Our fruit research station runs trials in rows of apple trees and needs a four-wheel orchard field robot. It drives the grass alleys by itself, surveys the trees and carries a light load. Our own technicians will build, repair and refit it in a general workshop. They change instruments often and want to bolt them on anywhere without drilling.

It works in rain, wet grass and spray, over ruts and roots. Turning must not tear the grass. People walk beside it. Any emergency stop must cut both drive and steering and apply the brakes without relying on software. It must also hold on a slope without power, even with one wheel off the ground.

It carries our navigation computer (290 x 180 x 60 mm, 2.6 kg), a laser scanner on an 88 mm square base, two 125 mm satellite antennas with a clear view of the sky, forward and rear cameras, a router, an inertial sensor and a 7 inch tablet.

| Need | Target or limit |
|---|---|
| Built per year | 20 |
| Payload | 50 kg |
| Speed on level grass | 2 m/s |
| Slope, fully loaded | climb and hold 15° |
| Running time, mixed work | 3 h |
| Electrical system | 48 V |
| Length / width / height | 1,450 / 1,000 / 1,400 mm at most |
| Mass without payload | 150 kg at most |
| Load deck | at least 550 x 550 mm, top at most 650 mm high |
| Turn into the next alley | one sweep, alleys 3.5 m apart |
| Ground clearance, loaded | at least 90 mm |
| One wheel on a 50 mm root | all four tyres stay on the ground |
| Antenna spacing | at least 350 mm |
| Tablet height | 0.9 to 1.1 m |
| Sideways hand push on antennas or tablet | 100 N |
| Emergency stops | within reach at both front corners and beside the deck |

The designer's answer:

### What the slope asks

I take 120 kg for the machine, so 170 kg loaded. On 15° gravity pulls with 170 x 9.81 x sin 15° = 432 N. Soft grass adds about a tenth of the weight, some 160 N. On a 203 mm tyre radius that makes 120 N m at the axle. Level grass needs about 34 N m. For bumps I use three times the static wheel load: 3 x 1,668 / 4 = 1.25 kN.

### Turning without tearing the grass

Skid steering has the fewest parts, but it drags all four tyres sideways in every turn, so it fails on the grass. I steer the front wheels. At full lock the inner wheel turns 35° and the outer 26°. With a wheelbase of 850 and kingpins 500 apart, the radius at the rear axle is 850 / tan 35° + 250 = 1.46 m by the inner wheel and 1.49 m by the outer.

### One motor and a differential

Two hub motors would need 80 N m each at the peak, two controllers and two holding brakes. One 1 kW, 3,000 rpm motor with a differential shares the torque without control.

The reduction is 30:1: a 10:1 planetary reducer, then an 11:33 bevel pair. The pair's 3:1 keeps the reducer's output at 53 N m when the axle gives 160. The motor gives 3.2 x 30 x 0.9 = 86 N m continuously, and the controller limits the peak to 160. The slope's 120 N m is therefore peak duty.

At the peak the crown wheel's teeth carry 160 / 0.041 = 3.9 kN, so the gears are case-hardened 16MnCr5. The pinion runs on two preloaded taper roller bearings. Its keyed end stands directly in the reducer, which saves a coupling. That key sees 5.3 kN on 97 mm², or 55 MPa.

Each wheel stands 148 mm outside its bearing bracket. A bump bends the 25 mm half shaft with 1.25 kN x 148 mm = 185 N m, about 120 MPa. The carrier holds the shaft's inner end with 1.2 kN, which bends the 18 mm journal over 71 mm to about 150 MPa, hence 42CrMo4.

### Four tyres on rutted ground

A front beam on a centre pivot would follow the ground, but it passes every shock to the sensors. I spring both ends.

The rear axle hangs under a welded swing arm, 400 mm behind its pivot. At ±5° it moves ±35 mm. The arm cannot roll, so the front must take up all twist. It has equal 200 mm wishbones with ±30 mm of travel, a difference of 60 mm between the wheels. A front wheel on the root uses 50 of that. A rear wheel on it rolls the frame, and the front then needs 50 x 640 / 680 = 47 mm.

The springs give 8.8 N/mm at each rear damper and 15.5 N/mm at each front one. The front damper moves 0.74 times as far as its wheel, so the rate at the wheel is about 8.5 N/mm.

### Steering torque at the front corners

The wheel centre lies 70 mm outside the kingpin and the tyre is 165 mm wide, so friction acts at about √(70² + 165²/8) = 91 mm. Turning a standing tyre takes about 0.6 x 417 N x 0.091 m = 23 N m. Through the 70 mm lever and the 90 mm steering arms, both wheels ask 35 N m of the steering shaft. A 100 W motor with a 200:1 reducer gives 0.32 x 200 x 0.7 = 45 N m, and 70 at the peak. Welded stops stand at 42°, two degrees beyond the controlled range. The steering shaft uses the same bearing housing as the pinion.

### Stopping when nothing is powered

The motor's 4 N m spring brake holds 120 N m at the axle, more than the 88 N m that gravity asks on the slope. But a differential lets a lifted wheel spin, so that brake alone fails the brief. Each wheel therefore gets a 140 mm disc with a hydraulic caliper. One spring-applied actuator works all four and needs power to release them. Holding on 15° then needs a tyre grip of tan 15° = 0.27.

Four stop buttons and the radio's stop relay lie in series. The end of that loop feeds the contactor, the drive controller's safe torque off and the brake releases. Opening it cuts both drives and applies every brake.

### A low frame with the batteries outside

Batteries under the deck would raise it, so they stand outside the frame between the wheels. The front tyres at full lock still clear them by about 50 mm. The frame is 25 x 2 square tube on two levels, 215 mm apart. The bulkheads that carry the wishbones are 6 mm S355. I estimate 250 MPa there in a loaded stop with locked wheels, still to be tested.

Most electrics sit on one tray, which slides out to the rear without opening the brake lines. Controller board, converters, network switch and steering driver lie inside a gasketed bay, where glands, grommets and floor drains deal with water. The drive controller, contactor, fuse, isolator and battery plugs stand outside on the tray's rear wall, where spray can reach them.

### Deck, antennas and tablet

The rack is 30 mm slotted aluminium profile, so instruments clamp anywhere with slot nuts. A welded rack would be stiffer but would need drilling for each new instrument. The rack stands on two rubber mounts behind and on rigid posts and feet in front.

Two 40 mm uprights, 390 apart, lift the antennas above everything else. A 100 N sideways push at the top acts 768 mm above the steel frame tube, whose flat top is 19 mm wide. Without help from the rack that asks 77 N m / 0.0095 m = 8.1 kN of the M8 screw through the upright's foot. A class 8.8 screw can be tightened to about twice that, but the mast's sway is still to be tested.

The tablet's stand would take up the middle of the deck, so it stands in front of the load, on the profile under the right upright. A 100 N push on the tablet acts about 420 mm above that profile, whose flat top is 28 mm wide. This asks 42 N m / 0.014 m = 3.0 kN of the M8 screw in the stand's foot. The tablet hides some ground behind on the right from the laser scanner.

### Making twenty a year

No piece justifies a mould or a die. Tubes are sawn and welded in a jig, plates are laser-cut, shafts turned, and housings and knuckles milled. Rims are spun over a simple turned former, and the two odd-shaped tablet blocks are printed in PA12. Welding distorts, so the pivot eyes and axle pads are machined afterwards, and picked shims fill the gaps at the pivot shafts. Motors, reducers, bearings, dampers, calipers, ball joints, tyres and all electronics except the controller board are bought.

### Cables, assembly and service

The drive motor's cables hang in a loop near the swing arm's pivot, where they move least. The front brake hoses hang in a slack S for full lock and droop.

The frame is welded and coated first. The rear end and each front corner are built aside and shimmed in. Steering, tray, batteries, rack and wheels follow. The axle then gets 0.25 l of oil through its breather hole and has a drain plug below.

### Against the brief

- **20 a year:** the methods suit it, with no dedicated moulds or dies, but the hours per robot have to be worked out. A general workshop can't cut and harden the bevel gears, so these must be ordered.
- **Payload 50 kg:** the drive is sized for it; the frame in bumps and the disc brakes are to be tested.
- **Speed:** 100 rpm on a 406 mm tyre is 2.1 m/s, which meets it only if the loaded tyre keeps a rolling radius of 191 mm, to be measured.
- **15° slope:** missed on wet grass, for want of grip. The torque is met by calculation for short climbs, since 120 N m lies above the continuous 86. The motor brake has the torque to hold, but only through the rear wheels, which need a grip of 432 / 1,034 = 0.42 facing uphill and 432 / 576 = 0.75 facing downhill. On wet grass the discs must therefore hold: 22 N m each, or up to 44 with one wheel lifted, since the one diagonally opposite then carries little. This is to be tested. On the level the rear wheels carry about half the weight. With the loaded centre of gravity some 0.45 m up, the slope shifts 432 x 0.45 / 0.85 = 229 N onto them, so they must push against gravity and the front wheels' drag with a grip of (432 + 58) / (805 + 229) = 0.47. Wet grass seldom gives more than 0.4, so I expect the climb to fail there, and a test must show what slope remains. This is the price of two driven wheels and an open differential. Driving the front wheels too would need only 432 / 1,611 = 0.27, but adds motors, mass and cost: does the station want it?
- **3 h:** met at an average of 400 W, since 2 x 25.6 V x 30 Ah = 1,536 Wh lasts 3.8 h. That average is assumed and has to be measured in mixed work. Constant full speed under load takes 350 W at the wheels alone and runs shorter.
- **48 V:** met, two packs in series.
- **Size:** met, about 1,292 x 845 x 1,243 mm. At full lock the front tyres span about 920 mm.
- **Mass:** met on the 120 kg estimate. Counting every fastener may bring 134 kg, to be weighed.
- **Deck:** met, 620 x 650 mm at 580 mm, of which 620 x 553 mm is clear. The rear clamp plates and their screws take up the first 30 mm, so the computer's cables rise 583 mm from the deck's rear edge; at 525 they would leave only 495. The 3 mm to spare hang on loose cables, which need clips on the front bar's rear face; these aren't in the model yet. A tablet stand on the deck, with a foot 80 mm deep, would leave about 470. The deck is an open frame, so loose loads need a crate.
- **Turn:** met, about 3 m between alleys.
- **Clearance:** met at rest, 116 mm under the front guard and about 108 at full payload. The tyres may squash by 18 mm before it falls below 90, which is to be measured. With the front suspension fully compressed it drops to 86 mm for a moment, less the tyres' squash. If the limit holds there too, which the station must say, the guard has to rise.
- **50 mm root:** the travel is enough, but without payload the front wheel that hangs lowest keeps little load, so this is to be tested.
- **Antenna spacing:** met, 390 mm.
- **Tablet height:** met, about 0.97 m. Its pole swivels and can be raised by about 15 mm, but the tilt is fixed.
- **100 N push:** the foot screws of mast and tablet stand hold by calculation; the mast's sway, the twist of the profile under the stand and the printed tablet blocks are to be tested.
- **Stops:** met, at 1,025 mm at both front corners and at 580 mm outside each deck side rail. A single button in the middle of the deck would lie 310 mm in from its side, where a bulky load can hide it. Outside the rails only an overhanging load can, so loads must stay within them. Each button cuts drive and steering and applies the brakes through the wired loop, without software.
- **People beside it:** not shown. The stops need a hand, and nothing in the model halts the robot without software when it nears or touches someone. A bumper or safety-rated scanner in the stop loop has to be worked out, with the stopping distance.
- **Instruments:** met, all have a place, and more clamp on without drilling.
- **Grass, rain and spray:** missed for spray; the battery plugs on the tray's outer wall are the weak spot. With the contactor, fuse and isolator they need a gasketed cover that leaves the isolator's key in reach. Its sealed entries for the leads and its room in front of the rear bar have to be worked out. Everything else is to be tested in wet grass and rain.

### Still open

The model that follows has neither the cover nor driven front wheels. Its release waits for:

- the cover on the tray's rear wall
- the clips for the computer's cables on the deck's front bar
- the protection of people beside the robot
- the station's answer on clearance in bumps
- the tests named above, first of all the brakes' hold with one wheel lifted
- the station's answer on driven front wheels, which would change the whole front end.

design.py (build123d, millimetres) builds the pieces and their assembly, and ends with product, the parts list, where each made piece names the folder of its shop programs. Part 1 of 5:

FILE: design.py
"""Four-wheel orchard field robot: sprung chassis, differential rear axle, steered front wheels, slotted rack and sensor mast.

x to the right, y forward, z up; the origin lies on the ground under the rear axle.
"""

import math
from collections import defaultdict, namedtuple
from contextlib import contextmanager

from build123d import *


X, Y, Z = Vector(1, 0, 0), Vector(0, 1, 0), Vector(0, 0, 1)
ON_FLOOR = (Align.CENTER, Align.CENTER, Align.MIN)
SIDES = {"left": -1, "right": 1}
PITCH = {3: 0.5, 4: 0.7, 5: 0.8, 6: 1, 8: 1.25, 10: 1.5, 12: 1.75}
CLEARANCE = {3: 3.4, 4: 4.5, 5: 5.5, 6: 6.6, 8: 9, 10: 10.5, 12: 12.5}
EDGE_BREAK = 0.3  # on the cut edges of lids, plates and stays that a hand meets; left out of their solids


def sin(degrees):
    return math.sin(math.radians(degrees))


def cos(degrees):
    return math.cos(math.radians(degrees))


def tan(degrees):
    return math.tan(math.radians(degrees))


def ring_of(count, circle, start=0):
    """Points spaced evenly on a bolt circle."""
    return [(circle / 2 * cos(start + 360 * k / count), circle / 2 * sin(start + 360 * k / count)) for k in range(count)]


def corners(x, y):
    return [(-x, -y), (x, -y), (x, y), (-x, y)]


Bore = namedtuple("Bore", "at along d depth thread reamed", defaults=(0, 0))
"""A hole. In a tapped or reamed one, d is the finished size, thread or reamed the length of that, and the core is drilled to depth."""


def through(at, along, d, depth, reamed=False):
    return Bore(Vector(at), Vector(along), d, depth, 0, depth * reamed)


def reamed_blind(at, along, d, length):
    return Bore(Vector(at), Vector(along), d, length + 1.5, 0, length)


def tapped_through(at, along, m, depth):
    return Bore(Vector(at), Vector(along), m, depth, depth)


def tapped(at, along, m, thread):
    return Bore(Vector(at), Vector(along), m, thread + 2 * PITCH[m], thread)


def core_of(m):
    """The tap drill of a coarse thread."""
    return round(m - PITCH[m] + 0.01, 1)


def drill_of(bore):
    return core_of(bore.d) if bore.thread else bore.d - (0.5 if bore.d > 13 else 0.2) * bool(bore.reamed)


def is_blind(bore):
    return 0 < (bore.thread or bore.reamed) < bore.depth


# ---- Wheels ----
TYRE_D, TYRE_W, TREAD_PITCHES = 406, 165, 28
AXLE_Z = TYRE_D / 2
REAR_TRACK, FRONT_TRACK = 680, 640
WHEELBASE = 850
BEAD_R = 101.2  # bead seat of an 8 inch rim
RIM_T, RIM_HOLE = 2, 50
RIM_LINE = [(RIM_HOLE / 2, 0), (87.5, 0), (BEAD_R, 40), (BEAD_R, 67), (116, 71)]  # the tyre's side of a rim half, (r, z)
RIM_RADII = [8, 20, 4]
STUDS = ring_of(4, 110, 45)  # quad bike pattern, 4 x 110
RIM_BOLTS = ring_of(8, 146, 22.5)
VALVE_HOLE = 11.5  # for the TR13 stem of an inner tube
HUB_FLANGE_D, HUB_FLANGE_T = 130, 10
HUB_BACK = -RIM_T - HUB_FLANGE_T
CENTRE_LUG = [(20, 0), (-6, 21), (-18, 17), (1, 0), (-18, -17), (-6, -21)]  # tread blocks, (round the tyre, across it)
MIDDLE_LUG = [(18, 28), (-9, 51), (-22, 47), (6, 24)]
SHOULDER_LUG = [(14, 59), (-4, 86), (-21, 86), (-3, 59)]

# ---- Frame: square tube ----
TUBE, TUBE_WALL, TUBE_CORNER = 25, 2, 3
SLEEVE_D = 14  # welded into a tube where a screw clamps it
RAIL_X, TOP_Z, LOW_Z = 195, 462.5, 247.5
FRAME_TOP, FRAME_OUT, FRAME_IN = TOP_Z + TUBE / 2, RAIL_X + TUBE / 2, RAIL_X - TUBE / 2
REAR_BAR_Y = 145
FRONT_BAR_Y, SPINE_X = 1020, 82.5
POST_Y = (227.5, 587.5)
BAY_REAR, BAY_FRONT = POST_Y[0] - TUBE / 2, POST_Y[1] + TUBE / 2
BAY_Y = sum(POST_Y) / 2
BAY_FLOOR, BAY_TOP, SHEET = 333, TOP_Z - TUBE / 2, 1.5
GASKET_T, GASKET_GAP, GASKET_W, DRAIN_HOLE = 3, 2, 10, 5  # closed-cell foam, and the gap that it is squeezed to
BAY_DRAINS, BAY_MOUTH = [(s * 165, y) for s in (-1, 1) for y in (260, 560)], (276, 98.5)  # the tray slides in through the mouth
GLAND_HOLE, GLAND_Z, BUTTON_HOLE = 12.2, 405, 22.5  # M12 glands, 22 mm control units
FRONT_GLANDS = {"left stop": -162.5, "network": -137.5, "computer bus": -112.5, "wheel brakes": -87.5, "steering sensors": -12.5, "steering motor": 12.5,
                "angle": 112.5, "computer supply": 137.5, "radio": 162.5}  # x
REAR_GLANDS = {"deck stops": (-166, 425), "rear camera": (166, 425), "motor brake": (166, 398)}  # (x, z)
LEAD_X, LEAD_CLIP_Y, LEAD_DROP, LEAD_PITCH = 166, 235, 18, 8  # the battery leads hang in a clip under the bay
NOSE_W, NOSE_H, ACTUATOR_Z = 180, 100, 408
NOSE_Y, NOSE_Z = FRONT_BAR_Y + TUBE / 2, FRAME_TOP - 5 - NOSE_H / 2
LID_GAP, LID_T, LID_BAR_W, LID_SCREW_X, LID_BAR_SCREW_X = 10, 2, 50, (35, 160), 17
LID_W, LID_L = FRAME_OUT - 2.5 - LID_GAP, BAY_FRONT - BAY_REAR - 4
LID_SCREWS = [*((x, y) for x in LID_SCREW_X for y in POST_Y), (LID_BAR_SCREW_X, BAY_Y), (RAIL_X, BAY_Y)]
PILOT = 3.4  # for 4.2 sheet screws

# ---- Battery boxes ----
BOX_W, BOX_H = 127, 138
BOX_L, BOX_Y = 272, 436
BOX_X, BOX_Z = FRAME_OUT + BOX_W / 2, LOW_Z + TUBE / 2
BOX_BOLTS = corners(100, 38)  # along and across the box
BOX_GROMMET, GROMMET_HOLE, BOX_DRAINS = (325, 360), 26, [(-120, 0), (120, 0)]
BOX_SKIRT, BOX_LID_PLAY, BOX_LID_SCREW, BOX_LID_TOP = 24, 0.2, 12, BOX_H + GASKET_GAP + SHEET
BATTERY, BATTERY_STEP, BATTERY_POLES = (265, 120, 116), 46, (9, 31)  # poles: from its rear end
BATTERY_PAD_T, LID_PAD, WALL_PAD = 8, (170, 90, 20), (100, 50, 1.5)  # the wall pads only guide; the lid pad holds the pack down

# ---- Swing arm ----
ARM_TUBE, ARM_Z = 30, 295
PIVOT_Y, SWING = 400, 5
AXLE_BAR_Y, AXLE_BAR_L = 45, 390
ARM_X, ARM_BRACE_Y = 115, 230
PIVOT_PLATE_T = 6
PIVOT_SHIM, END_PLAY = 1.5, 0.2  # shims of 0.5 to 2.5 are picked to fill the welded gap at each end of a pivot shaft
SWING_SHAFT_D, SWING_SHAFT_L = 20, 2 * (FRAME_IN - PIVOT_PLATE_T - PIVOT_SHIM)
BUSH_FLANGE, BUSH_WALL, EYE_L, SHAFT_PLAY = 2, 2, 24, 0.12  # a bush closes by 0.05 when pressed in
PIVOT_TUBE_L = SWING_SHAFT_L - 2 * (END_PLAY + BUSH_FLANGE + EYE_L)
AXLE_PAD, DOWEL, DOWEL_Y = (25, 116, 5), (6, 16), 15  # the four pads are faced and reamed in one set-up after welding
AXLE_SEAT = ARM_Z - ARM_TUBE / 2 - AXLE_PAD[2] - AXLE_Z  # the pads' face, above the axle

# ---- Dampers ----
DAMPER_L, DAMPER_EYE_W, TAB_T, TAB_REACH = 188, 22, 4, 25
TAB_GAP = DAMPER_EYE_W + 0.8  # room for two coats of powder and for the tabs' pull in welding
REAR_DAMPER_X, REAR_LEAN = 178, 5
FRONT_LEAN = 25
Spring = namedtuple("Spring", "d wire coils free")
REAR_SPRING, FRONT_SPRING = Spring(42, 4.5, 9, 137), Spring(43, 5, 7.5, 136)  # 8.8 and 15.5 N/mm
SPRING_SEAT, COLLAR_SEAT = 42, 38  # from the lower and from the upper eye
SPRING_L = DAMPER_L - SPRING_SEAT - COLLAR_SEAT
CHAMBER = (93, 167)  # the piston's room, from the lower eye
DAMPER_ROD_D, ROD_FOOT = 12, SPRING_SEAT + 4
BUMP_STOP_D, BUMP_STOP_L = 24, 24  # on the rod's foot, inside the spring
REAR_TOP_EYE = (REAR_BAR_Y - TUBE / 2 - TAB_REACH, TOP_Z)  # (y, z)
REAR_LOW_EYE = (REAR_TOP_EYE[0] - DAMPER_L * sin(REAR_LEAN), TOP_Z - DAMPER_L * cos(REAR_LEAN))
FRONT_TOP_EYE = (SPINE_X + TUBE / 2 + TAB_REACH, TOP_Z)  # (x, z)
FRONT_LOW_EYE = (FRONT_TOP_EYE[0] + DAMPER_L * sin(FRONT_LEAN), TOP_Z - DAMPER_L * cos(FRONT_LEAN))

# ---- Front suspension and steering ----
KINGPIN_X, WISHBONE_L, WISHBONE_RISE, WHEEL_TRAVEL = 250, 200, 60, 30
WISHBONE_X = KINGPIN_X - WISHBONE_L
WISHBONE_SWING = round(math.degrees(math.asin(WHEEL_TRAVEL / WISHBONE_L)), 1)
WHEEL_OFFSET = FRONT_TRACK / 2 - KINGPIN_X
BULKHEAD_GAP, BULKHEAD_T, BULKHEAD_FOOT, BULKHEAD_W = 110, 6, 120, 144
WISHBONE_SHAFT_D, WISHBONE_SHAFT_L, WISHBONE_EYE, LEG = 16, BULKHEAD_GAP - 2 * PIVOT_SHIM, 28, 20
EYE_Y = WISHBONE_SHAFT_L / 2 - END_PLAY - BUSH_FLANGE - EYE_L / 2
BOSS_L, BOSS_W, BOSS_H, BOSS_D, LEG_Y = 66, 50, 20, 44, 12  # its length runs from the legs to the ball
BOSS_TAB = (WISHBONE_L - BOSS_L + 15, 26)  # the damper's tabs: from the pivot, their foot
LEG_RUN = WISHBONE_L - BOSS_L - WISHBONE_EYE / 2
LEG_ANGLE = math.degrees(math.atan2(EYE_Y - LEG_Y, LEG_RUN))
LEG_L = LEG_RUN / cos(LEG_ANGLE)
RodEnd = namedtuple("RodEnd", "m ball ball_w head head_w length thread")
SMALL_END = RodEnd(10, 19, 14, 28, 10.5, 48, 28)  # ISO 12240-4, series K
BallJoint = namedtuple("BallJoint", "ball housing reach m thread")
BALL_JOINT = BallJoint(22, 32, 25, 12, 15)  # reach: from the ball's centre to the stud's shoulder
KNUCKLE, KNUCKLE_H, KNUCKLE_BOSS_D, KNUCKLE_FIN = 30, 64, 20, (10, 72)  # the caliper's fin: thick, its end from the kingpin
KNUCKLE_END = WISHBONE_RISE - BALL_JOINT.reach
STEERING_ARM, ARM_T = (-16, -90), 10
STEERING_Y, LEVER_L, LEVER_SPREAD, STEERING_LOCK, LEVER_HEX = 705, 70, 16, 40, 17
LEVER_HUB, LEVER_END = 19, 13  # radii
STOP_ANGLE, STOP_REACH, LEVER_STOP = 42, 36, (35, 6)  # the lever's flank meets a stop, so far along; the stop's foot and thickness
BALL_SPACER_L, TIE_ROD_SETBACK = 6, 32
TIE_Z = AXLE_Z - ARM_T / 2 - BALL_SPACER_L - SMALL_END.ball_w / 2
TIE_INNER = Vector(LEVER_SPREAD, STEERING_Y + LEVER_L, TIE_Z)
TIE_OUTER = Vector(KINGPIN_X + STEERING_ARM[0], WHEELBASE + STEERING_ARM[1], TIE_Z)
TIE_ROD_L = round((TIE_OUTER - TIE_INNER).length - 2 * TIE_ROD_SETBACK)
BED_W, BED_H, BED_T, BED_Z = 144, 30, 4, LOW_Z - TUBE / 2
BED_L = WHEELBASE - BULKHEAD_GAP / 2 - BULKHEAD_T - BAY_FRONT
SENSOR_BOLTS, SENSOR_EARS = [(-12, -82), (12, -82)], [(-19, 0), (19, 0)]  # from the steering shaft
SENSOR_SHEET, SENSOR_H, SENSOR_GAP = 4, 13, 2
MAGNET, MAGNET_HOLDER, HOLDER_SPIGOT = (6, 3), (14, 12), (8, 8)  # diameter, length

# ---- Differential ----
HOUSING_W, HOUSING_L, HOUSING_H, HOUSING_BORE, HOUSING_LEAD_IN = 84, 126, 110, 100, 0.8
NECK_L, MOUNT_PLATE = 96, (150, 120, 10)
NECK_TOP = AXLE_SEAT - MOUNT_PLATE[2]
COVER_T, COVER_BOSS_END = 13, 93
COVER_SCREWS, JACKING_HOLES = corners(51, 41), [(-57, 0), (57, 0)]
REAR_COVER_D, REAR_COVER_T, REAR_HOLE, REAR_COVER_SCREWS = 70, 6, 44, ring_of(4, 58, 45)
NECK_SCREWS, MOUNT_SCREWS = corners(26, 36), corners(62, AXLE_BAR_Y)
NECK_DOWELS, MOUNT_DOWELS = [(0, y) for _, y in NECK_SCREWS[1:3]], [(s * MOUNT_SCREWS[2][0], s * DOWEL_Y) for s in (-1, 1)]
DOWEL_SLOT = (8, DOWEL[0] + 0.04)  # in the mount plate, along the line of the neck's dowels: long, wide
SKID, SKID_SCREWS = (104, 124, 4), corners(15, 40)
DRAIN, DRAIN_WASHER_T = (0, -15), 1
Bevel = namedtuple("Bevel", "teeth mate module root")
CROWN, PINION = Bevel(33, 11, 3, 0.95), Bevel(11, 33, 3, 1.15)  # lapped as a pair; root: the dedendum in modules
SIDE_GEAR, SPIDER = Bevel(14, 10, 3, 0.95), Bevel(10, 14, 3, 1)
PRESSURE_ANGLE, ADDENDUM, BACKLASH = 22.5, 0.8, 0.15  # stub teeth; backlash on each wheel
CROWN_BACK, SIDE_GEAR_BACK, SPIDER_BACK, THRUST_T = 31, 22, 24, 1  # from the cone's apex
CARRIER_D, CARRIER_FLANGE_T, CROSS_PIN_D, CROWN_SCREWS = 62, 7, 10, ring_of(8, 76, 22.5)
WINDOW = (2 * (SPIDER_BACK + THRUST_T + 0.1), 2 * (SIDE_GEAR_BACK + THRUST_T + 0.1), 6.5)  # along the pin, along the axle, corner
CROSS_PIN_L, PIN_GROOVE, PIN_BLOCK_D = 60, (8.6, 6), 22  # the groove: diameter, width
CARRIER_BEARING_X, JOURNAL_D, JOURNAL_END, SHAFT_HEX = 46, 18, 40, 14  # the short journal lets a half shaft lean by 3 mrad
SIDE_GEAR_HUB, SHAFT_FLOAT = (22, 0.8), 1.5  # the hub centres the thrust washer; a half shaft's room to pin block and side gear
SHIM_T = 0.5  # picked at assembly: two shims set the carrier's end play and the backlash, a third the pinion's depth
B6005, B6203, B6205 = (25, 47, 12, 32), (17, 40, 12, 24.4), (25, 52, 15, 33.6)  # bore, outside, width, inner ring
B32005, CUP_RACE = (25, 47, 15, 11.5), (43.5, 37.5)  # taper rollers: bore, outside, width, width of the cup
N7 = -0.02  # a bearing's seat in aluminium, on its diameter
AXLE_SEAL, SPOOL_SEAL, SEAL_SLEEVE_L = (18, 30, 7), (30, 50, 7), 12.5  # DIN 3760
REDUCTION, STEERING_REDUCTION = 10, 200

# ---- Spool: bearing housing of the pinion and of the steering shaft ----
SPOOL_L, SPOOL_D, SPOOL_FLANGE_T, SPIGOT_D, SPIGOT_L, SPOOL_BORE = 70, 84, 10, 56, 8, 41
SPOOL_SCREWS, SPOOL_SCREW_SEAT = ring_of(4, 68, 45), 49
SPOOL_Y = HOUSING_L / 2 + SHIM_T  # the face of the pinion's spool
REDUCER_FLANGE, REDUCER_SCREWS, REDUCER_PILOT = (114, 8), ring_of(4, 100), 80  # face of a size 80 flanged planetary reducer
HEAD_SHOULDER, TAIL_SHOULDER, SEAL_SHOULDER = 6, 26, 43
PINION_NUT, STEERING_NUT = TAIL_SHOULDER + B32005[2] + SEAL_SLEEVE_L, TAIL_SHOULDER + B6005[2]
SPINDLE_COLLAR, SPINDLE_D, SPINDLE_KEY_Z, SPINDLE_END = 31, 20, 95, 120  # the keyed end stands in the reducer's hollow shaft
SPINDLE_M, SPINDLE_THREAD_L, SHAFT_M, FINE_PITCH, RELIEF_DROP = 25, 12, 16, 1.5, 2.4
SPINDLE_RELIEF, RELIEF_D = SPINDLE_M - RELIEF_DROP, SHAFT_M - RELIEF_DROP
SPINDLE_KEY, HUB_KEY = (6, 6, 45, 3.5), (8, 7, 45, 4)  # DIN 6885 A: wide, high, long, deep in the shaft
Servo = namedtuple("Servo", "flange spigot circle m shaft stub key length reducer braked")
DRIVE, STEER = Servo(80, 70, 90, 5, 19, 35, 6, 190, 95, True), Servo(60, 50, 70, 5, 14, 30, 5, 75, 115, False)

# ---- Half shafts, brackets and brakes ----
SHAFT_D, SHAFT_COLLAR = 28, (32, 6)  # the collar that the wheel bearing is clamped against
BRACKET_X, BRACKET_T, BRACKET_BOSS, BRACKET_FLANGE, BRACKET_L = 192, 12, (74, 27), (37, 16), 120
BRACKET_SCREW_X = 168
RETAINER_T, RETAINER_SCREWS = 8, ring_of(4, 62, 45)
REAR_HUB, FRONT_HUB = (-50, 12), (-39, 15)  # their ends, from the wheel's middle
HUB_WASHER_T = 6
DISC_D, DISC_T, DISC_HOLE, DISC_SCREWS, HUB_BARREL = 140, 3, 41, ring_of(6, 52, 30), 64  # one disc for all four wheels
DISC_X = REAR_TRACK / 2 + REAR_HUB[0] - DISC_T
CALIPER_X, CALIPER_SCREWS = DISC_X - 13, [(62, -22), (62, 22)]
CALIPER_BLOCK = (20, 60, CALIPER_X - BRACKET_X - RETAINER_T)
HUB_KEY_X = REAR_TRACK / 2 - 20

# ---- Electrical tray ----
TRAY_W, TRAY_H, TRAY_T, TRAY_BEND = 300, 109, 5, 6
TRAY_L, TRAY_FLOOR_W = 370, BAY_MOUTH[0] - 4
TRAY_Z = BAY_FLOOR + SHEET
BAY_REAR_FACE = BAY_REAR + TRAY_T + GASKET_GAP
TRAY_SCREWS = [(s * 126, y) for s in (-1, 1) for y in (250, 470)]
WALL_GROMMET, WALL_GROMMET_HOLE, WALL_WINDOW = (20, 396), 20, (76, 44)  # the drive controller's base seals the window
WALL_CABLES, BOX_LEADS = [(-4, 0), (3, -4), (3, 4)], [(-LEAD_PITCH / 2, 0), (LEAD_PITCH / 2, 0)]  # their holes in the grommets
Unit = namedtuple("Unit", "size at ears")
EAR_T = 3.5
WALL_UNITS = {  # size, (x, z) on the tray's wall, screws from there
    "Drive controller": Unit((104, 92, 45), (88, 396), corners(57, 36)),
    "Contactor": Unit((36, 48, 44), (-116, 378), [(-24, 0), (24, 0)]),
    "Fuse holder": Unit((22, 38, 26), (-66, 380), [(0, -25), (0, 25)]),
    "Isolator": Unit((42, 42, 30), (-16, 388), [(0, -27), (0, 27)]),
}
TERMINALS = {"Contactor": [(0, 14), (0, -14)], "Fuse holder": [(0, 11), (0, -11)], "Isolator": [(-13, -14), (13, 14)]}  # in, out
BATTERY_PLUG = Unit((22, 16, 24), [(-108, 431), (-60, 427)], [(-16, 0), (16, 0)])
FLOOR_UNITS = {  # size, (x, y) on the tray's floor, screws from there
    "Converter 12 V": Unit((74, 74, 32), (82, 300), [(-43, 0), (43, 0)]),
    "Converter 24 V": Unit((74, 74, 32), (82, 410), [(-43, 0), (43, 0)]),
    "Steering driver": Unit((86, 66, 34), (82, 530), [(-49, 0), (49, 0)]),
    "Network switch": Unit((74, 48, 26), (-82, 402), [(-43, 0), (43, 0)]),
}
BRAKE_ACTUATOR = Unit((96, 46, 52), (0, ACTUATOR_Z), [(-55, 0), (55, 0)])  # behind the nose
BOARD, BOARD_AT, STANDOFF_L = (100, 100, 1.6), (-78, 312), 12
BOARD_SCREWS = corners(BOARD[0] / 2 - 5, BOARD[1] / 2 - 5)
BOARD_PLUGS = {"deck stops": (-33, -42), "motor brake": (-14, -42), "drive bus": (7, -42), "contactor": (24, -42), "supply": (42, -15), "steering": (42, 12),
               "left stop": (-35, 42), "computer bus": (-24, 42), "wheel brakes": (-8, 42), "angle": (9, 42), "radio": (27, 42)}

# ---- Rack and mast: slot 8 profiles ----
Profile = namedtuple("Profile", "size lip chamber chamber_floor slot_floor")
P30, P40 = Profile(30, 2.2, 16.5, 5.2, 9), Profile(40, 4.3, 20.5, 8, 12.25)
SLOT_W, CORE_D = 8.2, 6.8
BAR = P30.size
DECK_W, DECK_L, DECK_TOP = 620, 650, 580
DECK_Z, MAST_RAIL_Z = DECK_TOP - BAR / 2, DECK_TOP - 1.5 * BAR
DECK_FAR_Y = REAR_BAR_Y + DECK_L - BAR
JOIST_X, FRONT_JOIST_X = 115, 80
CLAMP_PLATE = (45, BAR, 5)  # above and below the rear bar, at each rubber mount
MOUNT_X, MOUNT_H, MOUNT_FLANGE_Z = 95, DECK_TOP - BAR - CLAMP_PLATE[2] - FRAME_TOP, 34
MAST_RAIL_Y = (690, 1060)
MAST_BAR_Y = MAST_RAIL_Y[1] - BAR / 2
UPRIGHT_Y, UPRIGHT_L = 900, 655
DECK_POST_Y, DECK_POST_H = (DECK_FAR_Y, UPRIGHT_Y), MAST_RAIL_Z - BAR / 2 - FRAME_TOP
SLOT_WASHER = (8.4, 24, 2)  # ISO 7093, M8
CLIP_H, DECK_CABLE_X = 12, (130, -116, -138)  # a cable above its clip's foot; where three cross the deck
MAST_POST_L, MIDDLE_POST_X = 410, 22
SMALL_BRACKET, BIG_BRACKET, BRACKET_W, BRACKET_WALL = (30, 18), (60, 40), 28, 4  # leg, screw from the corner
PLATE_T, DECK_PLATE_T = 4, 3
ANTENNA_D, ANTENNA_H, ANTENNA_SCREWS, ANTENNA_SOCKET = 125, 34, ring_of(3, 96, 90), (0, -42)
LIDAR_BASE, LIDAR_SCREWS = 88, corners(34, 34)
STAY_W, CROSS_STAY_Z, STAY_Z = 15, 840, (975, 862)
STAY_RUN = RAIL_X - MIDDLE_POST_X
STAY_L = math.hypot(STAY_RUN, STAY_Z[0] - STAY_Z[1])
CAMERA_Z, INERTIAL_Z, ROUTER_Z, ROUTER_SCREWS = 950, 858, 895, 50
RECEIVER, RECEIVER_Z, WHIP = (64, 28, 20), 950, (6, 110)
STOP_BUTTON_REACH, STOP_PLATE_W, STOP_PLATE_T = 70, 40, 5  # a stop button from its plate's screw
DECK_SIDE_X, DECK_STOP_Y, DECK_STOP_REACH, DECK_STOP_SCREWS = (DECK_W - BAR) / 2, 610, 45, [(0, -17), (0, 17)]  # reach: a deck stop's button from the side rail's middle
DECK_STOP_LINK_Y = 645  # the cable from the left deck stop to the right one
COMPUTER, COMPUTER_Y, COMPUTER_EARS = (290, 180, 60), 905, corners(FRONT_JOIST_X, 100)
DECK_PLATE = (340, 2 * (MAST_BAR_Y - BAR / 2 - 2 - COMPUTER_Y))

# ---- Tablet stand ----
STAND_Y, STAND_FOOT = 800, MAST_RAIL_Z + BAR / 2  # on the right mast rail, between the deck's front bar and the upright's gusset
SOCKET_D, SOCKET_H, SOCKET_DEPTH, KNOB_Z = 38, 112, 75, 60
POLE_D, POLE_L, STAND_ARM_D, STAND_ARM_L, STAND_WALL = 25, 225, 20, 145, 2
POLE_FOOT = STAND_FOOT + SOCKET_H - SOCKET_DEPTH
CROSS_BOLT, STAND_KNUCKLE = 16, 34  # a bolt from its tube's end; width of head and cradle
STAND_ARM_AT = Pos(-25, 0, 15) * Rot(0, 14, 0)  # from the pole's top
TABLET_TRAY, TABLET_LIP, TABLET_T, LIP_LEAN = (196, 130), 20, 4, 15  # for a 7 inch tablet; its length lies between the end lips
TABLET_FOOT, TABLET_FEET = (10, 4), [(x, y) for x in (-68, 84) for y in (-42, 36)]  # they lift the tablet over the screws' heads
TABLET_CLIP, CLIP_SCREWS = (40, 0.5), [(-12, 58), (12, 58)]
CRADLE_PAD = Rot(0, -14, 0) * Rot(0, 0, 52) * Rot(35, 0, 0) * Pos(0, 0, 22)  # from the arm's top
CRADLE_SCREWS, CRADLE_AT = [(-18, -10), (34, -26), (34, 10)], (-66, 44)  # on the pad; the pad on the tray


# ---- Sketches and features that several pieces use ----
def chamfered(points):
    """A lathe profile of (diameter, z) or (diameter, z, chamfer) as the (radius, z) of its corners."""
    plain, out = [Vector(p[0] / 2, p[1]) for p in points], []
    for k, point in enumerate(points):
        here, beside = plain[k], (plain[k - 1], plain[(k + 1) % len(plain)])
        out += [here + (other - here).normalized() * point[2] for other in beside] if len(point) > 2 else [here]
    return [(p.X, p.Y) for p in out]


def turned(points):
    with BuildSketch(Plane.XZ) as section:
        Polygon(*chamfered(points), align=None)
    return section.sketch


def folded(line, thickness, radii, plane=Plane.XZ):
    """The section of a sheet that lies left of line, with an inside radius at each corner."""
    points = [Vector(p) for p in line]
    ways = [(b - a).normalized() for a, b in zip(points, points[1:])]
    lefts = [Z.cross(way) for way in ways]
    mitres = [lefts[0], *((a + b) / (1 + a.dot(b)) for a, b in zip(lefts, lefts[1:])), lefts[-1]]
    other = [p + mitre * thickness for p, mitre in zip(points, mitres)]
    with BuildSketch(plane) as section:
        Polygon(*points, *other[::-1], align=None)
        for k, radius in enumerate(radii, 1):
            inner, outer = (other[k], points[k]) if ways[k - 1].cross(ways[k]).Z > 0 else (points[k], other[k])
            fillet(section.vertices().sort_by_distance(inner)[0], radius)
            fillet(section.vertices().sort_by_distance(outer)[0], radius + thickness)
    return section.sketch


def lobe(first, second, centre, radius):
    """The outline from an edge, first to second, round a circle that lies on its left."""
    def touch(point, way):
        out = Vector(point) - Vector(centre)
        return Vector(centre) + out.normalized().rotate(Axis.Z, way * math.degrees(math.acos(radius / out.length))) * radius
    start, end = touch(second, 1), touch(first, -1)
    with BuildSketch() as outline:
        with BuildLine():
            Polyline(end, first, second, start)
            TangentArc(start, end, tangent=start - Vector(second))
        make_face()
    return outline.sketch


def drill(bores):
    """Cuts holes into the part that is being built."""
    for bore in bores:
        with Locations(Plane(bore.at, z_dir=bore.along)):
            Cylinder(bore.d / 2, bore.thread or bore.reamed or bore.depth, align=ON_FLOOR, mode=Mode.SUBTRACT)
            if is_blind(bore):
                core = drill_of(bore) / 2
                Cylinder(core, bore.depth, align=ON_FLOOR, mode=Mode.SUBTRACT)
                with Locations((0, 0, bore.depth)):
                    Cone(core, 0, core * tan(20), align=ON_FLOOR, mode=Mode.SUBTRACT)


def holes(points, d):
    """Round holes in the sketch that is being drawn."""
    with Locations(*points):
        Circle(d / 2, mode=Mode.SUBTRACT)


def keyway(key, shaft_d, z):
    """A keyseat toward +x in the shaft that is being built."""
    width, _, length, depth = key
    with BuildSketch(Plane.YZ.offset(shaft_d / 2 - depth)) as seat:
        with Locations((0, z)):
            SlotOverall(length, width, rotation=90)
    extrude(seat.sketch, amount=depth + 1, mode=Mode.SUBTRACT)


def disc(d):
    with BuildSketch() as outline:
        Circle(d / 2)
    return outline.sketch


def hexagon(across):
    with BuildSketch() as outline:
        RegularPolygon(across / 2, 6, major_radius=False)
    return outline.sketch


def hexagon_on(across, z0, z1):
    """Mills a hexagon on the shaft that is being built."""
    with BuildSketch(Plane.XY.offset(z0)) as waste:
        Circle(across)
        add(hexagon(across), mode=Mode.SUBTRACT)
    extrude(waste.sketch, amount=z1 - z0, mode=Mode.SUBTRACT)


def lathe_piece(profile, bores=()):
    with BuildPart() as piece:
        revolve(turned(profile), Axis.Z)
        drill(bores)
    return piece.part


def flat_piece(outline, thickness, bores=()):
    with BuildPart() as piece:
        extrude(outline, amount=thickness, dir=Z)
        drill(bores)
    return piece.part


def plate(length, width, corner, *patterns):
    """A rectangle with round corners, and holes as (points, diameter)."""
    with BuildSketch() as outline:
        RectangleRounded(length, width, corner)
        for points, d in patterns:
            holes(points, d)
    return outline.sketch


def tube_profile(bore, outside, length, edge=0.5):
    return [(bore, 0, edge), (outside, 0, edge), (outside, length, edge), (bore, length, edge)]


# ---- Square tubes: along x, about their middle ----
Tube = namedtuple("Tube", "size length mitres bores wide", defaults=((0, 0), (), 0))


def sleeve_holes(size, places):
    return [through((x, 0, size / 2), -Z, SLEEVE_D, size) for x in places]


TOP_RAIL_Y = (REAR_BAR_Y + FRONT_BAR_Y) / 2
LOW_RAIL_Y = (BAY_REAR + POST_Y[1]) / 2
OUTRIGGER_L = BOX_W - 4
TOP_RAIL = Tube(TUBE, FRONT_BAR_Y - REAR_BAR_Y, (45, -45), [*sleeve_holes(TUBE, [y - TOP_RAIL_Y for y in DECK_POST_Y]), through((BAY_Y - TOP_RAIL_Y, 0, TUBE / 2), -Z, PILOT, TUBE)])
REAR_BAR = Tube(TUBE, 2 * RAIL_X, (45, -45), sleeve_holes(TUBE, (-MOUNT_X, MOUNT_X)))
END_BAR = Tube(TUBE, 2 * RAIL_X, (45, -45))
CROSS_BAR = Tube(TUBE, 2 * FRAME_IN, bores=[through((s * x, 0, TUBE / 2), -Z, PILOT, TUBE_WALL) for s in (-1, 1) for x in LID_SCREW_X])
LID_BAR = Tube(TUBE, POST_Y[1] - POST_Y[0] - TUBE, bores=[through((0, s * LID_BAR_SCREW_X, TUBE / 2), -Z, PILOT, TUBE_WALL) for s in (-1, 1)], wide=LID_BAR_W)
SPINE = Tube(TUBE, FRONT_BAR_Y - POST_Y[1] - TUBE)
FRAME_POST = Tube(TUBE, TOP_Z - LOW_Z - TUBE)
LOW_RAIL = Tube(TUBE, POST_Y[1] - BAY_REAR, (0, -45))
OUTRIGGER = Tube(TUBE, OUTRIGGER_L, bores=sleeve_holes(TUBE, [(BOX_W - OUTRIGGER_L) / 2 + s * BOX_BOLTS[2][1] for s in (-1, 1)]))
AXLE_BAR = Tube(ARM_TUBE, AXLE_BAR_L, bores=sleeve_holes(ARM_TUBE, [s * x for s in (-1, 1) for x in (MOUNT_SCREWS[2][0], BRACKET_SCREW_X)]))
AXLE_TIE = Tube(ARM_TUBE, 2 * AXLE_BAR_Y - ARM_TUBE)
SWING_TUBE = Tube(ARM_TUBE, PIVOT_Y - AXLE_BAR_Y - ARM_TUBE)
SWING_BRACE = Tube(ARM_TUBE, 2 * ARM_X - ARM_TUBE)
PIVOT_TUBE = Tube(ARM_TUBE, PIVOT_TUBE_L)
WISHBONE_LEG = Tube(LEG, LEG_L, (LEG_ANGLE, LEG_ANGLE))


def square_tube(tube):
    wide = tube.wide or tube.size
    with BuildPart() as piece:
        with BuildSketch(Plane.YZ):
            RectangleRounded(wide, tube.size, TUBE_CORNER)
            RectangleRounded(wide - 2 * TUBE_WALL, tube.size - 2 * TUBE_WALL, TUBE_CORNER - TUBE_WALL, mode=Mode.SUBTRACT)
        extrude(amount=tube.length / 2 + tube.size, both=True)
        for end, mitre in zip((-1, 1), tube.mitres):
            split(bisect_by=Plane((end * tube.length / 2, 0, 0), z_dir=Vector(-cos(mitre), sin(mitre), 0) * end))
        drill(tube.bores)
    return piece.part


def make_top_rail():
    return square_tube(TOP_RAIL)


def make_rear_bar():
    return square_tube(REAR_BAR)


def make_end_bar():
    return square_tube(END_BAR)


def make_cross_bar():
    return square_tube(CROSS_BAR)


def make_lid_bar():
    return square_tube(LID_BAR)


def make_spine():
    return square_tube(SPINE)


def make_frame_post():
    return square_tube(FRAME_POST)


def make_low_rail():
    return square_tube(LOW_RAIL)


def make_outrigger():
    return square_tube(OUTRIGGER)


def make_axle_bar():
    return square_tube(AXLE_BAR)


def make_axle_tie():
    return square_tube(AXLE_TIE)


def make_swing_tube():
    return square_tube(SWING_TUBE)


def make_swing_brace():
    return square_tube(SWING_BRACE)


def make_pivot_tube():
    return square_tube(PIVOT_TUBE)


def make_wishbone_leg():
    return square_tube(WISHBONE_LEG)


FRAME_SLEEVE, AXLE_SLEEVE = ([(CLEARANCE[8], 0, 0.3), (SLEEVE_D, 0, 1.2), (SLEEVE_D, length, 1.2), (CLEARANCE[8], length, 0.3)] for length in (TUBE, ARM_TUBE))  # chamfered for the weld


def make_frame_sleeve():
    return lathe_piece(FRAME_SLEEVE)


def make_axle_sleeve():
    return lathe_piece(AXLE_SLEEVE)


# ---- Frame plates ----
def make_bulkhead():
    half, top, waist = BULKHEAD_W / 2, SPINE_X + TUBE / 2, AXLE_Z + WISHBONE_RISE + 25
    with BuildPart() as piece:
        with BuildSketch():
            Polygon((-half, BULKHEAD_FOOT), (half, BULKHEAD_FOOT), (half, waist), (top, BAY_TOP), (-top, BAY_TOP), (-half, waist), align=None)
            with Locations((0, TIE_Z + 12)):
                RectangleRounded(96, 58, 10, mode=Mode.SUBTRACT)
            with Locations((0, (waist + BAY_TOP) / 2)):
                RectangleRounded(100, 120, 20, mode=Mode.SUBTRACT)
            holes([(x, AXLE_Z + z) for x, z in corners(WISHBONE_X, WISHBONE_RISE)], CLEARANCE[10])
        extrude(amount=BULKHEAD_T)
    return piece.part


def make_sump_guard():
    return flat_piece(plate(BULKHEAD_W, BULKHEAD_GAP + 2 * BULKHEAD_T + 12, 5, ([(0, 0)], 30)), BED_T)


def make_pivot_plate():
    foot = LOW_Z - TUBE / 2 + 5 - ARM_Z
    with BuildSketch() as outline:
        add(lobe((-45, foot), (45, foot), (0, 0), 22))
        holes([(0, 0)], CLEARANCE[12])
    return flat_piece(outline.sketch, PIVOT_PLATE_T)


def damper_tab(base, eye):
    with BuildSketch() as outline:
        add(lobe((-base / 2, 0), (base / 2, 0), eye, 12))
        holes([eye], CLEARANCE[10])
    return flat_piece(outline.sketch, TAB_T)


def make_top_tab():
    return damper_tab(TUBE - 4, (0, TAB_REACH))


def make_swing_tab():
    return damper_tab(ARM_TUBE - 4, (ARM_Z - REAR_LOW_EYE[1], REAR_LOW_EYE[0] - AXLE_BAR_Y - ARM_TUBE / 2))


def make_wishbone_tab():
    return damper_tab(BOSS_TAB[1], (FRONT_LOW_EYE[0] - WISHBONE_X - BOSS_TAB[0], FRONT_LOW_EYE[1] - AXLE_Z - WISHBONE_RISE - BOSS_H / 2))


def channel(width, height):
    return [(-width / 2, height), (-width / 2, 0), (width / 2, 0), (width / 2, height)]


def make_steering_bed():
    with BuildPart() as piece:
        extrude(folded(channel(BED_W, BED_H), BED_T, [BED_T, BED_T], Plane.XZ.offset(STEERING_Y - BAY_FRONT)), amount=BED_L, dir=Y)
        drill(through((*at, 0), Z, d, BED_T) for points, d in (([(0, 0)], SPIGOT_D + 0.3), (SPOOL_SCREWS, CLEARANCE[6]), (SENSOR_BOLTS, CLEARANCE[5])) for at in points)
    return piece.part


def make_bay():
    """The tub round the electrics, from its floor's underside."""
    with BuildPart() as piece:
        extrude(folded(channel(2 * FRAME_IN, BAY_TOP - BAY_FLOOR), SHEET, [2, 2], Plane.XZ.offset(-BAY_REAR)), amount=BAY_FRONT - BAY_REAR, dir=Y)
        drill(through((*at, 0), Z, d, SHEET) for points, d in ((BAY_DRAINS, DRAIN_HOLE), (TRAY_SCREWS, 6.4)) for at in points)
    return piece.part


def make_bay_front():
    """Seen from the front."""
    glands = [(-x, GLAND_Z - (BAY_TOP + BAY_FLOOR) / 2) for x in FRONT_GLANDS.values()]
    return flat_piece(plate(2 * RAIL_X + 10, BAY_TOP - BAY_FLOOR, 3, (glands, GLAND_HOLE)), SHEET)


def arch(width, height, mouth, mouth_height):
    """A frame that is open at y = 0."""
    with BuildSketch() as outline:
        with Locations((0, height / 2)):
            RectangleRounded(width, height, 2)
        RectangleRounded(mouth, 2 * mouth_height, 4, mode=Mode.SUBTRACT)
    return outline.sketch


def make_bay_rear():
    """Closes the tub round the tray's wall."""
    with BuildSketch() as outline:
        add(arch(2 * (FRAME_IN - SHEET), BAY_TOP - TRAY_Z, *BAY_MOUTH))
        holes([(x, z - TRAY_Z) for x, z in REAR_GLANDS.values()], GLAND_HOLE)
    return flat_piece(outline.sketch, SHEET)


def make_tray_gasket():
    return flat_piece(arch(TRAY_W, BAY_MOUTH[1] + GASKET_W, TRAY_FLOOR_W + 0.4, BAY_MOUTH[1]), GASKET_T)


def make_nose():
    return flat_piece(plate(NOSE_W, NOSE_H, 10, ([(x, ACTUATOR_Z - NOSE_Z) for x, _ in BRAKE_ACTUATOR.ears], CLEARANCE[4])), LID_T)


def lid_outline():
    return plate(LID_W, LID_L, 5, ([(x - LID_GAP - LID_W / 2, y - BAY_Y) for x, y in LID_SCREWS], CLEARANCE[4]))


def make_bay_lid():
    return flat_piece(lid_outline(), LID_T)


def make_lid_gasket():
    with BuildSketch() as outline:
        add(lid_outline())
        with Locations(((LID_BAR_W / 2 + FRAME_IN + 3 - LID_W) / 2 - LID_GAP, 0)):
            RectangleRounded(FRAME_IN + 3 - LID_BAR_W / 2, LID_BAR.length + 6, 5, mode=Mode.SUBTRACT)
    return flat_piece(outline.sketch, GASKET_T)


# ---- Battery boxes: their length along x ----
def make_battery_box():
    with BuildPart() as piece:
        extrude(folded(channel(BOX_L, BOX_H), SHEET, [2, 2]), amount=BOX_W / 2 - SHEET, both=True)
        drill(through((*at, 0), Z, d, SHEET) for points, d in ((BOX_BOLTS, CLEARANCE[8]), (BOX_DRAINS, DRAIN_HOLE)) for at in points)
        drill(through((s * BOX_L / 2, 0, BOX_LID_TOP - BOX_LID_SCREW), X * -s, PILOT, SHEET) for s in (-1, 1))
    return piece.part


def make_box_outer_side():
    return flat_piece(plate(BOX_L, BOX_H, 3.5), SHEET)


def make_box_inner_side():
    return flat_piece(plate(BOX_L, BOX_H, 3.5, ([(BOX_GROMMET[0] - BOX_Y, BOX_GROMMET[1] - BOX_Z - BOX_H / 2)], GROMMET_HOLE)), SHEET)


def make_box_lid():
    """Drawn upside down, as it is folded."""
    length, width, relief = BOX_L + 2 * (SHEET + BOX_LID_PLAY), BOX_W + 2 * (SHEET + BOX_LID_PLAY), SHEET + 2
    with BuildPart() as piece:
        extrude(folded(channel(length, BOX_SKIRT), SHEET, [1, 1]), amount=width / 2 - relief, both=True)
        extrude(folded(channel(width, BOX_SKIRT), SHEET, [1, 1], Plane.YZ), amount=length / 2 - relief, both=True)
        drill(through((s * length / 2, 0, BOX_LID_SCREW), X * -s, CLEARANCE[4], SHEET) for s in (-1, 1))
    return piece.part


def make_box_gasket():
    with BuildSketch() as outline:
        RectangleRounded(BOX_L, BOX_W, 1)
        RectangleRounded(BOX_L - 2 * GASKET_W, BOX_W - 2 * GASKET_W, 5, mode=Mode.SUBTRACT)
    return flat_piece(outline.sketch, GASKET_T)


def make_battery_pad():
    return flat_piece(plate(BATTERY[0] - 6, BATTERY[1] - 1.2, 5, (BOX_BOLTS, 18), (BOX_DRAINS, 10)), BATTERY_PAD_T)


def make_lid_pad():
    with BuildSketch() as outline:
        RectangleRounded(*LID_PAD[:2], 5)
        RectangleRounded(110, 50, 5, mode=Mode.SUBTRACT)
    return flat_piece(outline.sketch, LID_PAD[2])


def make_wall_pad():
    return flat_piece(plate(*WALL_PAD[:2], 5), WALL_PAD[2])


# ---- Pivots ----
def eye_bore(shaft_d):
    return [through((0, 0, 0), Z, shaft_d + 2 * BUSH_WALL, EYE_L, reamed=True)]


def bush_profile(shaft_d):
    outside, flange = shaft_d + 2 * BUSH_WALL + 0.06, shaft_d + 9
    return [(shaft_d, -20, 0.3), (outside, -20, 0.5), (outside, 0), (flange, 0), (flange, BUSH_FLANGE, 0.3), (shaft_d, BUSH_FLANGE, 0.3)]


def shaft_profile(d, length, play=SHAFT_PLAY):
    return [(0, 0), (d - play, 0, 0.5), (d - play, length, 0.5), (0, length)]


def end_threads(m, length, thread):
    return [tapped((0, 0, 0), Z, m, thread), tapped((0, 0, length), -Z, m, thread)]


SWING_SHAFT_BORES, WISHBONE_SHAFT_BORES = end_threads(12, SWING_SHAFT_L, 27), end_threads(10, WISHBONE_SHAFT_L, 22)


def square_eye(size, shaft_d):
    with BuildPart() as piece:
        Box(size, size, EYE_L, align=ON_FLOOR)
        drill(eye_bore(shaft_d))
    return piece.part


def make_swing_eye():
    return square_eye(ARM_TUBE, SWING_SHAFT_D)


def make_wishbone_eye():
    return square_eye(WISHBONE_EYE, WISHBONE_SHAFT_D)


def make_swing_bush():
    return lathe_piece(bush_profile(SWING_SHAFT_D))


def make_wishbone_bush():
    return lathe_piece(bush_profile(WISHBONE_SHAFT_D))


def make_swing_shaft():
    return lathe_piece(shaft_profile(SWING_SHAFT_D, SWING_SHAFT_L), SWING_SHAFT_BORES)


def make_wishbone_shaft():
    return lathe_piece(shaft_profile(WISHBONE_SHAFT_D, WISHBONE_SHAFT_L), WISHBONE_SHAFT_BORES)


def make_swing_shim():
    return flat_ring(CLEARANCE[12], SWING_SHAFT_D + 10, PIVOT_SHIM)


def make_wishbone_shim():
    return flat_ring(CLEARANCE[10], WISHBONE_SHAFT_D + 10, PIVOT_SHIM)


def wishbone_boss(bore):
    """About the ball joint's axis."""
    with BuildSketch() as outline:
        add(lobe((-BOSS_L, BOSS_W / 2), (-BOSS_L, -BOSS_W / 2), (0, 0), BOSS_D / 2))
        holes([(0, 0)], bore)
    return flat_piece(outline.sketch, BOSS_H)


def make_wishbone_boss():
    return wishbone_boss(BALL_JOINT.housing)


def coil(spring):
    return lathe_piece([(d, z) for d, z, _ in tube_profile(spring.d - 2 * spring.wire, spring.d, SPRING_L)])


def make_rear_spring():
    return coil(REAR_SPRING)


def make_front_spring():
    return coil(FRONT_SPRING)


# ---- Bevel gears: the apex at the origin, the wheel below it, a gap toward +x. ----
def cone_angle(gear):
    return math.degrees(math.atan2(gear.teeth, gear.mate))


def tip_at(gear, diameter):
    """The point of a lathe profile where the tip cone has that diameter."""
    pitch_cone = cone_angle(gear)
    tip_cone = pitch_cone + math.degrees(math.atan(ADDENDUM * 2 * sin(pitch_cone) / gear.teeth))
    return diameter, -diameter / 2 / tan(tip_cone)


def gap_flank(gear):
    """One flank of a gap on the back cone, from the root to above the tip: the involute of the equivalent spur gear."""
    cone = cone_angle(gear)
    distance = gear.module * gear.teeth / 2 / sin(cone)
    pitch_r = distance * tan(cone)
    base_r, root_r, top_r = pitch_r * cos(PRESSURE_ANGLE), pitch_r - gear.root * gear.module, pitch_r + (ADDENDUM + 0.15) * gear.module
    involute = lambda r: math.tan(angle := math.acos(min(base_r / r, 1))) - angle
    points = []
    for k in range(9):
        r = root_r + (top_r - root_r) * k / 8
        half = math.degrees((math.pi * gear.module / 2 + BACKLASH) / (2 * pitch_r) + involute(r) - involute(pitch_r)) / cos(cone)
        ray = Vector(r * cos(cone) * cos(half), r * cos(cone) * sin(half), r * sin(cone) - distance / cos(cone))
        points.append(ray * (distance / ray.dot(Vector(sin(cone), 0, -cos(cone)))))
    return points


def gap_curve(gear, count=14):
    """The flank at even steps."""
    curve = Edge.make_spline(gap_flank(gear))
    return [curve @ (k / count) for k in range(count + 1)]


def gap_section(gear, share):
    flank = [p * share for p in gap_flank(gear)]
    other = [Vector(p.X, -p.Y, p.Z) for p in flank]
    ridge = (flank[-1] + other[-1]) * 0.7 - (flank[0] + other[0]) * 0.2
    roof = [Edge.make_line(flank[-1], ridge), Edge.make_line(ridge, other[-1])]
    return Face(Wire([Edge.make_spline(flank), *roof, Edge.make_spline(other[::-1]), Edge.make_line(other[0], flank[0])]))


def cut_teeth(gear):
    """Cuts the gaps into the blank that is being built."""
    gap = loft([gap_section(gear, 0.55), gap_section(gear, 1.25)], ruled=True, mode=Mode.PRIVATE)
    with PolarLocations(0, gear.teeth):
        add(gap, mode=Mode.SUBTRACT)


def spindle_profile(shoulder, nut):
    """The end that pinion and steering shaft share, along the spool: collar, bearing seat, the nut's thread and the keyed end."""
    seat, thread_end = B6005[0] + 0.01, nut + SPINDLE_THREAD_L
    return [(SPINDLE_COLLAR, shoulder), (seat, shoulder), (seat, nut - 2, 0.4), (SPINDLE_RELIEF, nut - 2), (SPINDLE_RELIEF, nut + 1), (SPINDLE_M, nut + 1),
            (SPINDLE_M, thread_end, 0.8), (SPINDLE_D - 0.02, thread_end), (SPINDLE_D - 0.02, SPINDLE_END, 0.5), (0, SPINDLE_END)]


def pinion_z(along):
    return -SPOOL_Y - along


CROWN_TEETH, PINION_HEAD = (67, 98), (33, 50, 37.5)  # the teeth's inner and outer diameter; toe and heel from the apex, diameter
PINION_SHOULDER = HEAD_SHOULDER - B32005[2]
CROWN_BLANK = [(CARRIER_D, -CROWN_BACK, 0.5), (CROWN_TEETH[1], -CROWN_BACK, 0.5), tip_at(CROWN, CROWN_TEETH[1]), tip_at(CROWN, CROWN_TEETH[0]),
               (CROWN_TEETH[0], -14.5), (CARRIER_D, -14.5, 0.5)]
CROWN_BORES = [tapped((*at, -CROWN_BACK), Z, 5, 10) for at in CROWN_SCREWS]
PINION_BLANK = [(0, -PINION_HEAD[0]), (PINION_HEAD[0] / -tip_at(PINION, 1)[1], -PINION_HEAD[0]), tip_at(PINION, PINION_HEAD[2]), (PINION_HEAD[2], -PINION_HEAD[1]),
                (SPINDLE_COLLAR, -PINION_HEAD[1]), *((d, pinion_z(z), *edge) for d, z, *edge in spindle_profile(PINION_SHOULDER, PINION_NUT))]
SIDE_GEAR_END = SIDE_GEAR_BACK + SIDE_GEAR_HUB[1]
SIDE_GEAR_BLANK = [(SHAFT_HEX, -SIDE_GEAR_END), (SIDE_GEAR_HUB[0], -SIDE_GEAR_END), (SIDE_GEAR_HUB[0], -SIDE_GEAR_BACK), (44, -SIDE_GEAR_BACK),
                   tip_at(SIDE_GEAR, 44), tip_at(SIDE_GEAR, 28), (28, -13), (SHAFT_HEX, -13)]
SPIDER_BLANK = [(CROSS_PIN_D + 0.06, -SPIDER_BACK, 0.3), (33.8, -SPIDER_BACK), tip_at(SPIDER, 33.8), tip_at(SPIDER, 26.6), (CROSS_PIN_D + 0.06, tip_at(SPIDER, 26.6)[1], 0.3)]


def make_crown_wheel():
    with BuildPart() as piece:
        revolve(turned(CROWN_BLANK), Axis.Z)
        cut_teeth(CROWN)
        drill(CROWN_BORES)
    return piece.part

def make_pinion():
    with BuildPart() as piece:
        revolve(turned(PINION_BLANK), Axis.Z)
        cut_teeth(PINION)
        with Locations((0, 0, pinion_z(PINION_SHOULDER))):
            Cylinder(SPINDLE_COLLAR / 2, -PINION_HEAD[1] - 0.5 - pinion_z(PINION_SHOULDER), align=ON_FLOOR)
        keyway(SPINDLE_KEY, SPINDLE_D, pinion_z(SPINDLE_KEY_Z))
    return piece.part


def make_side_gear():
    with BuildPart() as piece:
        revolve(turned(SIDE_GEAR_BLANK), Axis.Z)
        cut_teeth(SIDE_GEAR)
        extrude(hexagon(SHAFT_HEX + 0.04), amount=-SIDE_GEAR_END, mode=Mode.SUBTRACT)
    return piece.part


def make_spider_gear():
    with BuildPart() as piece:
        revolve(turned(SPIDER_BLANK), Axis.Z)
        cut_teeth(SPIDER)
    return piece.part


def flat_ring(bore, outside, thickness, *patterns):
    with BuildSketch() as outline:
        Circle(outside / 2)
        for points, d in (([(0, 0)], bore), *patterns):
            holes(points, d)
    return flat_piece(outline.sketch, thickness)


def make_side_thrust_washer():
    return flat_ring(SIDE_GEAR_HUB[0] + 0.3, 36, THRUST_T)


def make_spider_thrust_washer():
    return flat_ring(CROSS_PIN_D + 0.3, 22, THRUST_T)


PIN_D, PIN_BLOCK_END = CROSS_PIN_D + 0.02, round(-SPIDER_BLANK[-1][1] - 0.3, 1)
CROSS_PIN = [(0, -CROSS_PIN_L / 2), (PIN_D, -CROSS_PIN_L / 2, 0.8), (PIN_D, -PIN_GROOVE[1] / 2), (PIN_GROOVE[0], -PIN_GROOVE[1] / 2),
             (PIN_GROOVE[0], PIN_GROOVE[1] / 2), (PIN_D, PIN_GROOVE[1] / 2), (PIN_D, CROSS_PIN_L / 2, 0.8), (0, CROSS_PIN_L / 2)]
PIN_BLOCK = [(10.2, -PIN_BLOCK_END, 0.3), (15, -PIN_BLOCK_END, 0.5), (15, -8), (PIN_BLOCK_D, -8, 0.5), (PIN_BLOCK_D, 8, 0.5), (15, 8), (15, PIN_BLOCK_END, 0.5), (10.2, PIN_BLOCK_END, 0.3)]
PIN_BLOCK_BORE = tapped_through((PIN_BLOCK_D / 2, 0, 0), -X, 5, 7)


def make_cross_pin():
    return lathe_piece(CROSS_PIN)


def make_pin_block():
    """Lies between the spiders; its set screw stands in the cross pin's groove, so that the pin can't walk out."""
    return lathe_piece(PIN_BLOCK, [PIN_BLOCK_BORE])


CARRIER_END, CARRIER_BACK = CARRIER_BEARING_X + B6005[2], -CROWN_BACK - CARRIER_FLANGE_T
CARRIER = [(JOURNAL_D + 1, -CARRIER_END, 0.5), (B6005[0] + 0.01, -CARRIER_END, 0.5), (B6005[0] + 0.01, -CARRIER_BEARING_X), (31, -CARRIER_BEARING_X, 0.3), (31, CARRIER_BACK),
           (86, CARRIER_BACK, 0.5), (86, -CROWN_BACK, 0.5), (CARRIER_D - 0.04, -CROWN_BACK), (CARRIER_D - 0.04, 33, 1), (31, 33), (31, CARRIER_BEARING_X, 0.3),
           (B6005[0] + 0.01, CARRIER_BEARING_X), (B6005[0] + 0.01, CARRIER_END, 0.5), (JOURNAL_D + 1, CARRIER_END, 0.5),
           (JOURNAL_D + 1, JOURNAL_END + 1), (JOURNAL_D, JOURNAL_END), (JOURNAL_D, -JOURNAL_END), (JOURNAL_D + 1, -JOURNAL_END - 1)]
CARRIER_BOLT_HOLES = [through((*at, CARRIER_BACK), Z, CLEARANCE[5], CARRIER_FLANGE_T) for at in CROWN_SCREWS]
CARRIER_PIN_HOLE = through((CARRIER_D / 2, 0, 0), -X, CROSS_PIN_D, CARRIER_D, reamed=True)


def make_carrier():
    with BuildPart() as piece:
        revolve(turned(CARRIER), Axis.Z)
        with BuildSketch(Plane.XZ):
            RectangleRounded(*WINDOW)
        extrude(amount=CARRIER_D / 2, both=True, mode=Mode.SUBTRACT)
        drill([*CARRIER_BOLT_HOLES, CARRIER_PIN_HOLE])
    return piece.part


# ---- Differential housing and its covers ----
HOUSING_SIDE_BORES = {s: [tapped((s * HOUSING_W / 2, y, z), X * -s, 6, 14) for y, z in COVER_SCREWS] for s in (-1, 1)}
HOUSING_FRONT_BORES = [tapped((x, HOUSING_L / 2, z), -Y, 6, 12) for x, z in SPOOL_SCREWS]
HOUSING_REAR_BORES = [tapped((x, -HOUSING_L / 2, z), Y, 5, 11) for x, z in REAR_COVER_SCREWS]
HOUSING_TOP_BORES = [*(tapped((*at, NECK_TOP), -Z, 8, 17) for at in NECK_SCREWS), *(reamed_blind((*at, NECK_TOP), -Z, DOWEL[0], DOWEL[1] / 2 + 1) for at in NECK_DOWELS),
                     tapped_through((0, 0, NECK_TOP), -Z, 8, NECK_TOP - HOUSING_BORE / 2 + 1)]
HOUSING_FOOT_BORES = [*(tapped((*at, -HOUSING_H / 2), Z, 5, 10) for at in SKID_SCREWS), tapped_through((*DRAIN, -HOUSING_H / 2), Z, 6, 10)]


def housing_outline(top=HOUSING_H / 2):
    """Housing and covers from the side, with chamfered feet."""
    y, z = HOUSING_L / 2, HOUSING_H / 2
    with BuildSketch() as outline:
        Polygon((-y, -z), (y, -z), (y, top), (-y, top), align=None)
        chamfer(outline.vertices().group_by(Axis.Y)[0], 8)
    return outline.sketch


def make_housing():
    with BuildPart() as piece:
        with BuildSketch(Plane.YZ):
            add(housing_outline())
            with Locations((0, NECK_TOP / 2)):
                Rectangle(NECK_L, NECK_TOP)
            Circle(HOUSING_BORE / 2, mode=Mode.SUBTRACT)
        extrude(amount=HOUSING_W / 2, both=True)
        drill([through((0, 0, 0), Y, SPIGOT_D, HOUSING_L / 2), through((0, 0, 0), -Y, REAR_HOLE, HOUSING_L / 2)])
        mouths = piece.edges().filter_by(GeomType.CIRCLE).filter_by(lambda edge: edge.radius > 20)
        chamfer(mouths, HOUSING_LEAD_IN)
        drill([*HOUSING_SIDE_BORES[-1], *HOUSING_SIDE_BORES[1], *HOUSING_FRONT_BORES, *HOUSING_REAR_BORES, *HOUSING_TOP_BORES, *HOUSING_FOOT_BORES])
    return piece.part


O_RING_CORD, O_RING_SEAT, O_RING_SINK = 1.5, 3.5, 2.4  # the groove's middle from the flange, its root under the bore


def spigot(bore, face, length):
    """A spigot below z = face with the groove of its O-ring, from its end to the flange."""
    d, root, groove = bore - 0.05, bore - O_RING_SINK, face - O_RING_SEAT
    return [(d, face - length, 0.8), (d, groove - 1), (root, groove - 1), (root, groove + 1), (d, groove + 1), (d, face)]


COVER_FACE, COVER_OUT = HOUSING_W / 2, HOUSING_W / 2 + COVER_T
COVER_BLANK, COVER_RECESS = 170, HOUSING_BORE - 6
